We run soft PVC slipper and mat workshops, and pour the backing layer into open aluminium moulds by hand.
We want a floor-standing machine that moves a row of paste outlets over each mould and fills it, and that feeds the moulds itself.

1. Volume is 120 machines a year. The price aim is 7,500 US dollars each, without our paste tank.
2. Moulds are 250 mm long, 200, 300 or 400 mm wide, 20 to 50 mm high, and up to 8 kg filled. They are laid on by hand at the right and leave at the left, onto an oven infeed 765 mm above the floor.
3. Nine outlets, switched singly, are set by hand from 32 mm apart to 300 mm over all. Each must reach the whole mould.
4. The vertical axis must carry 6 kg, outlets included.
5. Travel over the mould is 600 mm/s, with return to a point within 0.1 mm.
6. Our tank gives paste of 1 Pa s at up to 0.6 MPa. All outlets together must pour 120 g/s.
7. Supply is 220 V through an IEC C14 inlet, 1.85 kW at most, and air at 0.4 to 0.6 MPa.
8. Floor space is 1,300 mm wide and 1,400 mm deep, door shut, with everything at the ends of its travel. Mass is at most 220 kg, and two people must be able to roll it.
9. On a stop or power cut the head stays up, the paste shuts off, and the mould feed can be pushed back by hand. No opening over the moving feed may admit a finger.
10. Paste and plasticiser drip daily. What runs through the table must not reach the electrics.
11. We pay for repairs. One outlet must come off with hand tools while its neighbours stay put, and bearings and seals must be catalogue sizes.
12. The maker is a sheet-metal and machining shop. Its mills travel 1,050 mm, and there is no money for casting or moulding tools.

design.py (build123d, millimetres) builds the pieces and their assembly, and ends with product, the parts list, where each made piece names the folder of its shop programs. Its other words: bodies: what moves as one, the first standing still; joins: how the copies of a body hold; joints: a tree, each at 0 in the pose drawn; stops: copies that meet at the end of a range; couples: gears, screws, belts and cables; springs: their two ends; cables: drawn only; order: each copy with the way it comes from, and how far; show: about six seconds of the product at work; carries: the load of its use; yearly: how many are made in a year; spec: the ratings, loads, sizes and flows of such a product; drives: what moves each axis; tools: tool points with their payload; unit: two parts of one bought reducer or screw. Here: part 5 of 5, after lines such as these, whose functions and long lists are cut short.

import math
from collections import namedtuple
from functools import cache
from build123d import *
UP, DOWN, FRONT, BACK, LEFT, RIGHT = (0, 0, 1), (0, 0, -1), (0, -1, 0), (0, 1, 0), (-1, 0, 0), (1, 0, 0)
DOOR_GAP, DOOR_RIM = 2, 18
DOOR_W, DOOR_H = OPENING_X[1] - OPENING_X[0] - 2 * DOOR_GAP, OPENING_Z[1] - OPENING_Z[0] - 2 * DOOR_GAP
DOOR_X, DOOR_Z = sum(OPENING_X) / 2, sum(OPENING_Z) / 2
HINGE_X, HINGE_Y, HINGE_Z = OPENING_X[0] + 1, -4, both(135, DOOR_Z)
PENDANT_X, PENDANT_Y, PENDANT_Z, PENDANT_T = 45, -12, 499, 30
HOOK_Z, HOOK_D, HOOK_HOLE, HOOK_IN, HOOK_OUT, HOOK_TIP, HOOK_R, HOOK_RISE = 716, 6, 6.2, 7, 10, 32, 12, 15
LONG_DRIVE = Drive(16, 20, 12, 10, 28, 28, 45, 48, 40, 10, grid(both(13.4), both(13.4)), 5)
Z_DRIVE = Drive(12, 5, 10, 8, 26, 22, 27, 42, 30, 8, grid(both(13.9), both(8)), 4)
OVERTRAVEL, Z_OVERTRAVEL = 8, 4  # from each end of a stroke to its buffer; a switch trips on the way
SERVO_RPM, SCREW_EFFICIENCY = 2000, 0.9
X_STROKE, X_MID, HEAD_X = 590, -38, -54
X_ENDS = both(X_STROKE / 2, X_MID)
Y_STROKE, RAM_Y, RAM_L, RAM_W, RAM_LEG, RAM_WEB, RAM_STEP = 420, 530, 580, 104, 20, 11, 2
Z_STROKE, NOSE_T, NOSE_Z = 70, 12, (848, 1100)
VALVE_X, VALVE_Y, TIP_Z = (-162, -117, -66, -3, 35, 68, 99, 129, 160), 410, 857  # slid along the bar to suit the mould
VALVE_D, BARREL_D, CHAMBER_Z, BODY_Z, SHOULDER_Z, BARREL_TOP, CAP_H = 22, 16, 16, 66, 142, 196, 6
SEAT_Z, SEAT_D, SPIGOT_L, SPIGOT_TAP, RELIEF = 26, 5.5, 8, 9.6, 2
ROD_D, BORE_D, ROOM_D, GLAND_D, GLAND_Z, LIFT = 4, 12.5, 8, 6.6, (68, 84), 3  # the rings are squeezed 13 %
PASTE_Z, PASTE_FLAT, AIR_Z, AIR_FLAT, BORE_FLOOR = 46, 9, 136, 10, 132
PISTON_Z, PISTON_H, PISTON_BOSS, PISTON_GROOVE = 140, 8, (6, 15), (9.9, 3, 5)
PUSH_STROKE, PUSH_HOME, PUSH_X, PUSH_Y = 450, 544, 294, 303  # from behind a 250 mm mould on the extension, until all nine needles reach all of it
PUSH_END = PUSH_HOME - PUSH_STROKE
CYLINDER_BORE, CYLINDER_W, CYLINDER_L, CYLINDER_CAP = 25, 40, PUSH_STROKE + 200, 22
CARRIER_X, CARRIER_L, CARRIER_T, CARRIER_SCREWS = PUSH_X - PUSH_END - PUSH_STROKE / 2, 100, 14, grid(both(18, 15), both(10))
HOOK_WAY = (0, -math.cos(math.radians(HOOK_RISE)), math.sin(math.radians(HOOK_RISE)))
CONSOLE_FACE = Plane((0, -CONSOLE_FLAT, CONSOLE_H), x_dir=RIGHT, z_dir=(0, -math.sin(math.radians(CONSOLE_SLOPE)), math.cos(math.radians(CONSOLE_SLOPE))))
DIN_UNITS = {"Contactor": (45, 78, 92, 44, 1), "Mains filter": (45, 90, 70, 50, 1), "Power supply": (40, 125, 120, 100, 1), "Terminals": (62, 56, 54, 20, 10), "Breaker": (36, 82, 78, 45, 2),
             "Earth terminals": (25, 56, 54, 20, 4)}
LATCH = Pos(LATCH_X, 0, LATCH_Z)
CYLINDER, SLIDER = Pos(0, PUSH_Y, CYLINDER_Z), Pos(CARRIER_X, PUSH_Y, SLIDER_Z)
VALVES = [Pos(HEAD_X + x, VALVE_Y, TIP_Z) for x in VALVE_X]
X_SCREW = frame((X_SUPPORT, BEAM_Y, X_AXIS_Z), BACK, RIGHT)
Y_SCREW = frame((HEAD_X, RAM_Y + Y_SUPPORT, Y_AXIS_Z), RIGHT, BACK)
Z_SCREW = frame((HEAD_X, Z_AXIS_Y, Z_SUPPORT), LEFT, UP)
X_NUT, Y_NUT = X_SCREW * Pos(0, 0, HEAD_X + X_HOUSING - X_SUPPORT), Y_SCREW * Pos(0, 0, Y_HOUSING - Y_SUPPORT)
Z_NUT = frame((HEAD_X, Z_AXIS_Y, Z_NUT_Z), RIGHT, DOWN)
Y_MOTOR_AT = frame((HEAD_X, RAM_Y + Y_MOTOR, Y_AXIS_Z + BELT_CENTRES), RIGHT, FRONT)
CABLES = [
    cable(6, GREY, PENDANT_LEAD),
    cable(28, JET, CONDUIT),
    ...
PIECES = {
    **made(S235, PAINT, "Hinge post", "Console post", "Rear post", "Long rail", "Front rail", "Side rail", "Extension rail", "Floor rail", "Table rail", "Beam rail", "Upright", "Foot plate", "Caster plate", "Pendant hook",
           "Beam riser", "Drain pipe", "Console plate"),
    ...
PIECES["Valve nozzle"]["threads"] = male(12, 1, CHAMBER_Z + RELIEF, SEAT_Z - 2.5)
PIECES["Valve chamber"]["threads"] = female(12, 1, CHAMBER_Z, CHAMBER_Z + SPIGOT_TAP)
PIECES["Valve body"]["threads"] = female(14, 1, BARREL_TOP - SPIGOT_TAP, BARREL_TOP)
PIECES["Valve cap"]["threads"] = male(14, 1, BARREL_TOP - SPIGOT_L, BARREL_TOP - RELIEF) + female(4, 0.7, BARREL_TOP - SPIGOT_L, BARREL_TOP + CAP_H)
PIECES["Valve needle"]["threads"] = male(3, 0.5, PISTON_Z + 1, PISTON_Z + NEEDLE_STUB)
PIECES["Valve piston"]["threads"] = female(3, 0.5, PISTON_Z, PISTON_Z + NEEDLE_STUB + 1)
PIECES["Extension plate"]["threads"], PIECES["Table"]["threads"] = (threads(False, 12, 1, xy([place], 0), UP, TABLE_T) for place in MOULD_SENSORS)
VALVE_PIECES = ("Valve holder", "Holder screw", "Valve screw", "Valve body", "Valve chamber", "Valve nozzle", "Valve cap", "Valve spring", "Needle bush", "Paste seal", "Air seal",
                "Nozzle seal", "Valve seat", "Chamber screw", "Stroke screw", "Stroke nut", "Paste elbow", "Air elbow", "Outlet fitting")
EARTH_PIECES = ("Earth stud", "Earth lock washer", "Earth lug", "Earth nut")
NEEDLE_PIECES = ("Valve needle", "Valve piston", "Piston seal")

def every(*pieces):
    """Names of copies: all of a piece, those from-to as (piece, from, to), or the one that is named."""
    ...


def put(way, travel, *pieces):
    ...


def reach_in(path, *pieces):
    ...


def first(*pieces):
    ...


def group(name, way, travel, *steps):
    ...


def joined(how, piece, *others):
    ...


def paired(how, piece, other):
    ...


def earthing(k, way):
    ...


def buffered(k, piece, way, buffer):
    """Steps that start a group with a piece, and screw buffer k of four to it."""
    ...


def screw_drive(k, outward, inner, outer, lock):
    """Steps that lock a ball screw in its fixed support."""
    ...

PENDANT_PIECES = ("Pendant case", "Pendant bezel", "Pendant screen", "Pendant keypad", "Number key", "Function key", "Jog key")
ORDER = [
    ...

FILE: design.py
    *group("table", UP, 120,
           first("Table"), put(DOWN, 30, "Cylinder", "Cylinder carrier"), put(UP, 40, "Pusher screw"), put(BACK, 20, "Cylinder fitting"), put(DOWN, 20, "Pusher slider"), put(DOWN, 30, "Slider screw"),
           *group("push bar", UP, 100, first("Push bar"), put(DOWN, 20, "Drawbar")), put(FRONT, 20, ("Drawbar screw", 1, 2)), put(BACK, 20, ("Drawbar screw", 3, 4)),
           put(DOWN, 30, "Mould sensor-2"), put(DOWN, 40, "Sensor nut-2"), put(UP, 20, "Exit strip"), put(UP, 20, "Exit strip screw")),
    put(UP, 40, "Table screw"), put(UP, 20, "Fence"), put(UP, 20, "Fence screw"), put(RIGHT, 20, "Grommet-2"),
    *group("extension box", RIGHT, 200, first("Extension box"), put(DOWN, 10, "Extension nut")), put(RIGHT, 30, "Box screw"),
    *group("extension", UP, 60, first("Extension plate"), put(DOWN, 30, "Mould sensor"), put(DOWN, 40, "Sensor nut")),
    put(UP, 30, "Extension screw", "Extension end screw"),
    put(UP, 20, "Beam trough"),
    *group("X axis", UP, 110,
           first("Beam bed"), put(UP, 20, "Home switch-1", "Limit switch-1"), put(UP, 20, "Home screw-1", "Limit screw-1"),
           *group("X screw", UP, 70, first("X ball screw", "X ball nut"), put(RIGHT, 450, "Nut housing-1"), put(LEFT, 40, ("Flange screw", 1, 4)),
                  *group("X support", RIGHT, 90, *buffered(2, "Screw support-1", LEFT, "X buffer-2")), *screw_drive(1, RIGHT, "Thrust inner ring-1", "Thrust outer ring-1", "Lock nut-1"),
                  put(LEFT, 20, "Tail inner ring-1", "Tail outer ring-1"), *group("tail", LEFT, 40, *buffered(1, "Tail support", RIGHT, "X buffer-1")),
                  put(RIGHT, 30, "X coupling"), put(UP, 20, "X hub screw-1")),
           put(RIGHT, 30, "Motor mount-1"), put(DOWN, 30, ("Foot dowel", 1, 4)), put(DOWN, 40, "X foot screw"), put(UP, 70, "Tail screw"),
           put(RIGHT, 50, "X motor", "X motor shaft"), put(RIGHT, 130, ("Motor screw", 1, 4)), put(UP, 20, "X hub screw-2")),
    put(UP, 90, "Beam bolt"), put(UP, 90, "X rail"), put(UP, 90, "X rail screw"), put(LEFT, 520, "X block-2", "X block-4"), put(LEFT, 440, "X block-1", "X block-3"), put(UP, 60, "Block spacer"),
    *group("saddle", UP, 60, first("Saddle"), put(UP, 50, "Cheek dowel"), put(DOWN, 20, "Conduit arm"), put(DOWN, 30, "Arm screw"), put(UP, 20, "Conduit guide"), put(DOWN, 20, "Guide nut")),
    put(UP, 60, "X block screw", "X housing screw"),
    put(LEFT, 20, "Beam end-1"), put(RIGHT, 20, "Beam end-2"), put(LEFT, 30, ("End screw", 1, 2)), put(RIGHT, 30, ("End screw", 3, 4)),
    put(BACK, 20, "Sensor gland-1", "Motor gland-1"), reach_in([(0, -12, 0), (0, 0, 80)], "Sensor gland nut-1", "Motor gland nut-1"),
    *group("beam cover", UP, 30, first("Beam cover"), put(DOWN, 20, "Cover rib")), put(UP, 20, "Beam cover screw"), put(UP, 40, "Carriage cheek"),
    *group("ram", UP, 60,
           first("Ram"), put(DOWN, 20, "Y rail"), put(DOWN, 40, "Y rail screw"), put(FRONT, 160, "Y block-2", "Y block-4"), put(FRONT, 90, "Y block-1", "Y block-3"),
           put(DOWN, 60, "Home switch-2", "Limit switch-2"), put(DOWN, 60, "Home screw-2", "Limit screw-2"),
           *group("Y screw", DOWN, 80, first("Y ball screw", "Y ball nut"), put(BACK, 560, "Nut housing-2"), put(FRONT, 40, ("Flange screw", 5, 8)),
                  *group("Y support", BACK, 90, *buffered(4, "Screw support-2", FRONT, "Y buffer-2")), *screw_drive(2, BACK, "Thrust inner ring-2", "Thrust outer ring-2", "Lock nut-2"),
                  put(FRONT, 20, "Tail inner ring-2", "Tail outer ring-2"), put(BACK, 30, "Screw pulley"), put(DOWN, 20, "Pulley screw-1")),
           put(UP, 30, ("Foot dowel", 5, 6), "Y support screw"), put(UP, 20, "Motor bracket"), put(UP, 100, "Bracket screw"),
           put(FRONT, 50, "Y motor", "Y motor shaft"), put(FRONT, 130, "Y motor screw"), put(BACK, 20, "Y motor nut"), put(BACK, 30, "Motor pulley"), put(UP, 20, "Pulley screw-2"),
           {"put": ["Belt-1"], "in_place": "wound"},  # it goes on with the motor's pulley, while the motor is low in its slots
           put(DOWN, 20, "Bridge plate"), put(DOWN, 30, "Y block screw", "Y housing screw"), put(FRONT, 20, "Nose dowel"),
           *group("nose", FRONT, 40, *buffered(3, "Nose plate", BACK, "Y buffer-1")), put(FRONT, 30, "Nose screw")),
    put(UP, 160, "Cheek screw"), put(FRONT, 20, "Z rail"), put(FRONT, 30, "Z rail screw", "Home switch-3", "Limit switch-3"), put(FRONT, 20, "Home screw-3", "Limit screw-3"), put(DOWN, 135, "Z block"),
    put(DOWN, 20, "Stop plate"), put(DOWN, 30, "Stop plate screw"),
    *group("Z screw", FRONT, 70, first("Z ball screw", "Z ball nut"),
           *group("slide", DOWN, 160, first("Z slide"), put(BACK, 20, "Flag screw"), put(UP, 20, ("Z buffer", 1, 2)), put(DOWN, 20, ("Z buffer", 3, 4))), put(UP, 40, "Z flange screw"),
           put(UP, 80, "Z support"), *screw_drive(3, UP, "Z inner ring", "Z outer ring", "Z lock nut"), put(UP, 30, "Z coupling"), put(FRONT, 20, "Z hub screw-1")),
    put(FRONT, 60, "Z block screw"), put(UP, 30, "Motor mount-2"), put(BACK, 30, ("Foot dowel", 7, 10), "Z foot screw"), put(UP, 50, "Z motor", "Z motor shaft"), put(UP, 130, ("Motor screw", 5, 8)),
    put(FRONT, 20, "Z hub screw-2"), put(FRONT, 20, "Face plate"), put(FRONT, 30, "Face screw"),
    *group("ram cover", BACK, 600, first("Ram cover"), put(DOWN, 10, "Ram cover nut"), put(UP, 20, "Valve island", "Ram grommet", "Paste coupling"), put(UP, 50, "Island screw", "Paste coupling screw"),
           put(RIGHT, 20, "Conduit gland-2"), put(LEFT, 20, "Gland nut-2")),
    put(RIGHT, 20, ("Ram cover screw", 1, 3)), put(LEFT, 20, ("Ram cover screw", 4, 6)),
    *group("hood", UP, 170, first("Hood top"), put(DOWN, 10, "Comb nut"), put(DOWN, 30, "Hood"), put(UP, 20, "Tube comb"), put(UP, 30, "Comb screw")),
    put(RIGHT, 20, ("Hood screw", 1, 2)), put(LEFT, 20, ("Hood screw", 3, 4)),
    put(FRONT, 20, "Valve bar"), put(FRONT, 30, ("Bar screw", 1, 2)),
    *group("distributor", LEFT, 140, first("Paste distributor"), put(LEFT, 20, "Outlet fitting"), put(UP, 20, "Inlet fitting"), put(FRONT, 20, "Distributor screw")),
    put(FRONT, 30, ("Bar screw", 3, 4)), put(FRONT, 30, "Valve holder"), put(UP, 20, "Holder screw"),
    *[step for k in range(1, 10) for step in group(
        f"valve {k}", UP, 140, first(f"Valve chamber-{k}"), put(DOWN, 20, f"Nozzle seal-{k}"), *group(f"nozzle {k}", DOWN, 20, first(f"Valve nozzle-{k}"), put(UP, 10, f"Valve seat-{k}")),
        put(UP, 20, f"Paste seal-{k}"), put(UP, 20, f"Needle bush-{k}"), *group(f"body {k}", UP, 30, first(f"Valve body-{k}"), put(DOWN, 30, f"Air seal-{k}")), put(BACK, 10, f"Chamber screw-{k}"),
        *group(f"needle {k}", UP, 180, first(f"Valve piston-{k}"), put(DOWN, 20, f"Piston seal-{k}"), put(DOWN, 20, f"Valve needle-{k}")),
        put(UP, 60, f"Valve spring-{k}"), put(UP, 20, f"Valve cap-{k}"), put(UP, 20, f"Stroke nut-{k}"), put(UP, 50, f"Stroke screw-{k}"))],
    put(FRONT, 20, "Valve screw"), reach_in([(0, 8, 0), (0, 0, -80)], "Paste elbow"), put(BACK, 8, "Air elbow"),
    *group("console box", FRONT, 30, first("Console box"), reach_in([(0, -30, 0), (0, 0, 100)], "Console plate"), put(DOWN, 10, ("Panel nut", 1, 2)), put(BACK, 10, ("Panel nut", 3, 4))), put(FRONT, 110, "Console screw"),
    reach_in([(0, -66, 0), (0, 0, 100)], "Lead bush"),
    *group("console", UP, 100, first("Console panel"), put(-CONSOLE_FACE.z_dir, 12, "Program key"), put(CONSOLE_FACE.z_dir, 20, "Key nut"),
           put(UP, 50, "Stop button", "Stop cap", "Start button", "Start cap"), put(DOWN, 45, "Button nut")),
    put(UP, 20, ("Panel screw", 1, 2)), put(FRONT, 20, ("Panel screw", 3, 4)),
    {"group": "door", "steps": [first("Door"), put(BACK, 20, "Door nut"), put(DOWN, 20, "Earth stud-6"), *earthing(6, UP), put(FRONT, 40, "Latch body", "Latch lever"), put(BACK, 30, "Latch nut"),
                                put(BACK, 20, "Latch cam"), put(BACK, 20, "Cam screw"), put(FRONT, 20, "Post leaf", "Door leaf"), put(FRONT, 20, "Door leaf screw")]},
    {"put": ["@door"], "turn": {"at": [DOOR_X + DOOR_W / 2, DOOR_RIM, DOOR_Z], "axis": list(UP), "angle": 2.2}, "path": [[-12, 0, 0], [0, -60, 0]]},  # the cam is hooked behind its stop
    put(FRONT, 20, "Post leaf screw"),
    *group("rear", BACK, 60, first("Rear skin"), put(BACK, 20, "Earth stud-7"), put(FRONT, 20, "Regulator nut", "Fan"), *earthing(7, FRONT),
           put(BACK, 30, "Fan screw", "Filter regulator", "Conduit gland-1", "Sensor gland-2", "Motor gland-2", "Grommet-1"),
           put(BACK, 80, "Regulator screw"), put(FRONT, 20, "Gland nut-1", "Sensor gland nut-2", "Motor gland nut-2")),
    put(BACK, 20, "Rear screw"),
    *group("pendant", HOOK_WAY, 40, first(*PENDANT_PIECES), put(DOWN, 20, "Plug-1"), put(DOWN, 40, ("Plug screw", 1, 2))),
    put(FRONT, 20, "Plug-2"), put(FRONT, 40, ("Plug screw", 3, 4)),
    put(FRONT, 40, "Ferrite"),  # they come moulded on the pendant's lead
]

JOINS = [
    # MIG fillet welds in the frame; the skins are stitch-welded to it, the door stop and the stiffener spot-welded, and the hook is fillet-welded
    *joined("weld", "Hinge post-1", "Long rail-1", "Front rail", "Side rail-1", "Side rail-3", "Foot plate-1", "Front skin", "Left skin"),
    *joined("weld", "Console post-1", "Long rail-1", "Front rail", "Side rail-2", "Extension rail", "Foot plate-3", "Front skin", "Right skin"),
    *joined("weld", "Rear post-1", ("Long rail", 2, 3), "Side rail-1", "Side rail-3", "Foot plate-2", "Left skin"),
    *joined("weld", "Rear post-2", ("Long rail", 2, 3), "Side rail-2", "Extension rail", "Foot plate-4", "Right skin"),
    *joined("weld", "Side rail-1", "Floor rail", ("Caster plate", 1, 2), "Floor"),
    *joined("weld", "Side rail-2", "Floor rail", ("Caster plate", 3, 4), "Floor"),
    *joined("weld", "Long rail-1", "Caster plate-1", "Caster plate-3"),
    *joined("weld", "Long rail-2", "Caster plate-2", "Caster plate-4"),
    *joined("weld", "Side rail-3", "Table rail", "Beam rail", "Deck"),
    *joined("weld", "Extension rail-1", "Table rail", "Beam rail", "Deck"),
    *joined("weld", "Beam riser-1", "Beam rail", "Long rail-3", "Side rail-3", "Extension rail", "Deck"),
    *joined("weld", "Drip tray-1", "Deck", "Tray end", "Drain pipe"), ["Floor-1", "Drain pipe-1", "weld"], ["Console box-1", "Console plate-1", "weld"], *joined("weld", "Push bar-1", "Drawbar"),
    *joined("weld", "Floor-1", "Upright"), *joined("weld", "Table rail-1", "Upright"), *paired("weld", "Foot plate", "Weld nut"),
    *joined("weld", "Front skin-1", "Door stop", "Front stiffener", "Pendant hook"), ["Hood-1", "Hood top-1", "weld"],
    *joined("stake", "Rear post-1", ("Rear nut", 1, 3)), *joined("stake", "Rear post-2", ("Rear nut", 4, 6)), *joined("stake", "Console post-1", "Console nut"),
    *joined("stake", "Upright-1", ("Gear plate nut", 1, 2), ("Air set nut", 1, 2)), *joined("stake", "Upright-2", ("Gear plate nut", 3, 4), ("Air set nut", 3, 4)),
    *joined("stake", "Front rail-1", *(f"Table nut-{k}" for k in (1, 3, 5))), *joined("stake", "Table rail-1", *(f"Table nut-{k}" for k in (2, 4, 6))),
    *joined("stake", "Extension rail-1", ("Table nut", 7, 8), "Box nut"),
    # Self-clinching nuts, studs and standoffs: the sheet flows into their undercut, which isn't drawn
    *joined("press", "Gear plate-1", "Standoff", "Unit nut", "Earth stud-5"), *joined("press", "Floor-1", ("Earth stud", 1, 4)), *joined("press", "Door-1", "Door nut", "Earth stud-6"),
    *joined("press", "Rear skin-1", "Regulator nut", "Earth stud-7"), *joined("press", "Front skin-1", "Front nut"), *joined("press", "Console box-1", "Panel nut"),
    *joined("press", "Extension box-1", "Extension nut"), *joined("press", "Ram cover-1", "Ram cover nut"), *joined("press", "Hood top-1", "Comb nut"),
    ["Beam cover-1", "Cover rib-1", "glue"], ["Console post-1", "Lead bush-1", "press"], *paired("press", "Valve nozzle", "Valve seat"),
    *joined("press", "Beam bed-1", ("Foot dowel", 1, 4)), *joined("press", "Ram-1", "Nose dowel", ("Foot dowel", 5, 6)), *joined("press", "Nose plate-1", ("Foot dowel", 7, 10)), *joined("press", "Saddle-1", "Cheek dowel"),
    *joined("clamp", "X coupling-1", "X ball screw", "X motor shaft"), *joined("clamp", "Z coupling-1", "Z ball screw", "Z motor shaft"),
    ["Screw pulley-1", "Y ball screw-1", "clamp"], ["Motor pulley-1", "Y motor shaft-1", "clamp"],
    ["Tail inner ring-1", "X ball screw-1", "press"], ["Tail inner ring-2", "Y ball screw-1", "press"],
    *joined("snap", "DIN rail-1", *DIN_UNITS),
    ["Rear skin-1", "Grommet-1", "snap"], ["Right skin-1", "Grommet-2", "snap"], ["Ram cover-1", "Ram grommet-1", "snap"], *joined("snap", "Drip tray-1", "Tray grommet"),
]

BODIES = {
    "cabinet": every("Hinge post"),
    "door": every("Door", "Door leaf", "Door leaf screw", "Door nut", "Latch body", "Latch nut", *(f"{piece}-6" for piece in EARTH_PIECES)),
    "latch": every("Latch lever", "Latch cam", "Cam screw"),
    "pendant": every(*PENDANT_PIECES, "Plug-1", ("Plug screw", 1, 2), "Ferrite-1"),
    "pusher": every("Cylinder carrier", "Pusher slider", "Slider screw", "Push bar", "Drawbar", "Drawbar screw"),
    "X screw": every("X ball screw", "X motor shaft", "X coupling", "X hub screw", "Thrust inner ring-1", "Tail inner ring-1", "Lock nut-1"),
    "carriage": every("Saddle", "X block", "Block spacer", "X block screw", "X housing screw", "X ball nut", "Y ball nut", ("Nut housing", 1, 2), ("Flange screw", 1, 8), "Carriage cheek",
                      "Bridge plate", "Cheek screw", "Cheek dowel", "Y block", "Y block screw", "Y housing screw", "Conduit arm", "Arm screw", "Conduit guide", "Guide nut"),
    "ram": every("Ram", "Y rail", "Y rail screw", "Screw support-2", "Z support", ("Bearing retainer", 2, 3), ("Retainer screw", 5, 12), "Thrust outer ring-2", "Z outer ring", "Tail outer ring-2",
                 "Motor mount-2", ("Motor screw", 5, 8), "Y support screw", ("Foot dowel", 5, 10), "Motor bracket", "Bracket screw", "Y motor", "Y motor screw", "Y motor nut", "Belt", "Y buffer",
                 ("Buffer screw", 5, 8), *((piece, 2, 3) for piece in ("Home switch", "Home screw", "Limit switch", "Limit screw")), "Ram cover",
                 "Ram cover screw", "Ram cover nut", "Valve island", "Island screw", "Ram grommet", "Paste coupling", "Paste coupling screw", "Conduit gland-2", "Gland nut-2", "Nose plate", "Nose screw",
                 "Nose dowel", "Z rail", "Z rail screw", "Z foot screw", "Stop plate", "Stop plate screw", "Z motor", "Hood", "Hood top", ("Hood screw", 1, 4), "Tube comb", "Comb screw", "Comb nut"),
    "Y screw": every("Y ball screw", "Screw pulley", "Pulley screw-1", "Thrust inner ring-2", "Tail inner ring-2", "Lock nut-2"),
    "Y rotor": every("Y motor shaft", "Motor pulley", "Pulley screw-2"),
    "Z screw": every("Z ball screw", "Z motor shaft", "Z coupling", "Z hub screw", "Z inner ring", "Z lock nut"),
    "head": every("Z slide", "Z block", "Z block screw", "Z ball nut", "Z flange screw", "Flag screw", "Z buffer", "Face plate", "Face screw", "Valve bar", ("Bar screw", 1, 4), "Paste distributor",
                  "Distributor screw", "Inlet fitting", *VALVE_PIECES),
    **{f"needle {k}": [f"{piece}-{k}" for piece in NEEDLE_PIECES] for k in range(1, 10)},
}


def joint(name, kind, base, moves, place, axis, **more):
    return {"name": name, "type": kind, "on": base, "moves": moves, "at": list(place.position), "axis": list(axis), **more}


def servo(name, drive, torque, brake=False):
    force = round(torque * 2 * math.pi * SCREW_EFFICIENCY / (drive.lead / 1000))
    return {"joint": name, "by": [f"{name} motor-1", f"{name} motor shaft-1"], "rated": force, "peak": 3 * force, "speed": round(SERVO_RPM * drive.lead / 60), "brake": brake}


def air_force(bore, rod, mpa):
    return round(math.pi / 4 * (bore**2 - rod**2) * mpa)


def valve_point(k, z, y=0):
    return [HEAD_X + VALVE_X[k - 1], VALVE_Y + y, TIP_Z + z]


# From buffer to buffer; the controller keeps to the strokes of 590 x 420 x 70
X_RANGE, Y_RANGE, Z_RANGE = [X_ENDS[0] - HEAD_X - OVERTRAVEL, X_ENDS[1] - HEAD_X + OVERTRAVEL], [-OVERTRAVEL, Y_STROKE + OVERTRAVEL], [-Z_OVERTRAVEL, Z_STROKE + Z_OVERTRAVEL]
PUSH_RANGE = [PUSH_X - PUSH_HOME, PUSH_X - PUSH_END]
DOOR_SWING = 183
OPEN, SHUT = ({f"needle {k}": lift for k in range(1, 10)} for lift in (LIFT, 0))

product = {
    "name": "Soft PVC base-fill dispenser with mould pusher",
    "yearly": 120,
    "pieces": PIECES,
    "bodies": BODIES,  # feet, casters, knob, buttons, keys, the fan's rotor, the valve holders and the stroke screws stand as they are set
    "joins": JOINS,

    "joints": [
        joint("X", "slide", "cabinet", "carriage", X_NUT, RIGHT, range=X_RANGE),
        joint("Y", "slide", "carriage", "ram", Y_NUT, FRONT, range=Y_RANGE),
        joint("Z", "slide", "ram", "head", Z_NUT, DOWN, range=Z_RANGE),
        joint("pusher", "slide", "cabinet", "pusher", CYLINDER * Pos(CARRIER_X, 0, 0), LEFT, range=PUSH_RANGE),
        joint("X screw", "hinge", "cabinet", "X screw", X_SCREW, RIGHT),
        joint("Y screw", "hinge", "ram", "Y screw", Y_SCREW, BACK),
        joint("Y rotor", "hinge", "ram", "Y rotor", Y_MOTOR_AT, BACK),
        joint("Z screw", "hinge", "ram", "Z screw", Z_SCREW, UP),
        *[joint(f"needle {k}", "slide", "head", f"needle {k}", VALVES[k - 1] * Pos(0, 0, PISTON_Z), UP, range=[0, LIFT]) for k in range(1, 10)],
        # The pendant is lifted off its peg and carried on its lead
        joint("pendant", "slide", "cabinet", "pendant", Pos(PENDANT_X, -27, HOOK_Z), HOOK_WAY, range=[0, 600], loose=True),
        joint("door", "hinge", "cabinet", "door", Pos(HINGE_X, HINGE_Y, DOOR_Z), DOWN, range=[0, DOOR_SWING], after={"latch": 90}),
        joint("latch", "hinge", "door", "latch", LATCH, BACK, range=[0, 90], holds_by=["Latch lever-1", "Latch body-1"]),
    ],
    "stops": [
        {"joint": "X", "at": X_RANGE[0], "between": ["X ball nut-1", "X buffer-1"]},
        {"joint": "X", "at": X_RANGE[1], "between": ["Nut housing-1", "X buffer-2"]},
        {"joint": "Y", "at": Y_RANGE[0], "between": ["Y ball nut-1", "Y buffer-1"]},
        {"joint": "Y", "at": Y_RANGE[1], "between": ["Nut housing-2", "Y buffer-2"]},
        {"joint": "Z", "at": Z_RANGE[0], "between": ["Z buffer-1", "Z support-1"]},
        {"joint": "Z", "at": Z_RANGE[1], "between": ["Z buffer-3", "Stop plate-1"]},
        *[{"joint": "pusher", "at": end, "between": ["Cylinder carrier-1", "Cylinder-1"]} for end in PUSH_RANGE],
        {"joint": "door", "at": 0, "between": ["Door-1", "Door stop-1"]},
        *[{"joint": f"needle {k}", "at": 0, "between": [f"Valve needle-{k}", f"Valve seat-{k}"]} for k in range(1, 10)],
        *[{"joint": f"needle {k}", "at": LIFT, "between": [f"Valve piston-{k}", f"Stroke screw-{k}"]} for k in range(1, 10)],
    ],
    "couples": [
        {"follows": "X screw", "drive": "X", "ratio": -360 / LONG_DRIVE.lead, "between": ["X ball screw-1", "X ball nut-1"], "unit": True},
        {"follows": "Y screw", "drive": "Y", "ratio": -360 / LONG_DRIVE.lead, "between": ["Y ball screw-1", "Y ball nut-1"], "unit": True},
        {"follows": "Y rotor", "drive": "Y screw", "between": ["Motor pulley-1", "Screw pulley-1"], "belt": "Belt-1"},
        {"follows": "Z screw", "drive": "Z", "ratio": 360 / Z_DRIVE.lead, "between": ["Z ball screw-1", "Z ball nut-1"], "unit": True},
    ],
    "springs": [{"copy": f"Valve spring-{k}", "from": [f"needle {k}", valve_point(k, PISTON_Z + PISTON_H)], "to": ["head", valve_point(k, BARREL_TOP - SPIGOT_L)]} for k in range(1, 10)],
    "drives": [
        servo("X", LONG_DRIVE, 1.27), servo("Y", LONG_DRIVE, 1.27), servo("Z", Z_DRIVE, 0.64, brake=True),
        {"joint": "pusher", "by": ["Cylinder-1", "Cylinder carrier-1"], "rated": air_force(CYLINDER_BORE, 0, 0.4), "peak": air_force(CYLINDER_BORE, 0, 0.6), "speed": 200},
        # Air lifts a needle with these forces, of which its spring takes 30 N to shut it again
        *[{"joint": f"needle {k}", "by": [f"Valve body-{k}", f"Valve piston-{k}"], "rated": air_force(BORE_D, ROD_D, 0.4), "peak": air_force(BORE_D, ROD_D, 0.6), "speed": 100} for k in range(1, 10)],
    ],
    "tools": [{"on": "Valve bar-1", "at": valve_point(4, 0), "payload_kg": 6}],
    "cables": CABLES,
    "carries": [{"on": ["Table-1"], "newtons": 200}],
    "order": ORDER,
    "show": [
        {"move": {"pusher": PUSH_RANGE[0]}, "seconds": 1.3},
        {"move": {"pusher": PUSH_RANGE[1], "X": -130, "Y": 20}, "seconds": 2.3},
        {"move": {"Z": Z_STROKE}, "seconds": 0.5},
        {"move": OPEN, "seconds": 0.1},
        {"move": {"Y": 200}, "seconds": 0.4},
        {"move": {"X": 180}, "seconds": 0.6},
        {"move": {"Y": 20}, "seconds": 0.4},
        {"move": SHUT, "seconds": 0.1},
        {"move": {"Z": 0}, "seconds": 0.5},
        {"move": {"pusher": 0, "X": 0, "Y": 0}, "seconds": 1},
    ],
    "spec": {
        "size": [1050, 1140, None], "grams": 197000, "volts": 220, "watts": 1850,
        "flows": [{"of": "PVC paste", "bar": 6, "in": valve_point(4, PASTE_Z, PASTE_FLAT - 2), "out": valve_point(4, 2), "open": {"needle 4": LIFT}, "shut": {"needle 4": 0}, "bore": 2}],
    },
}
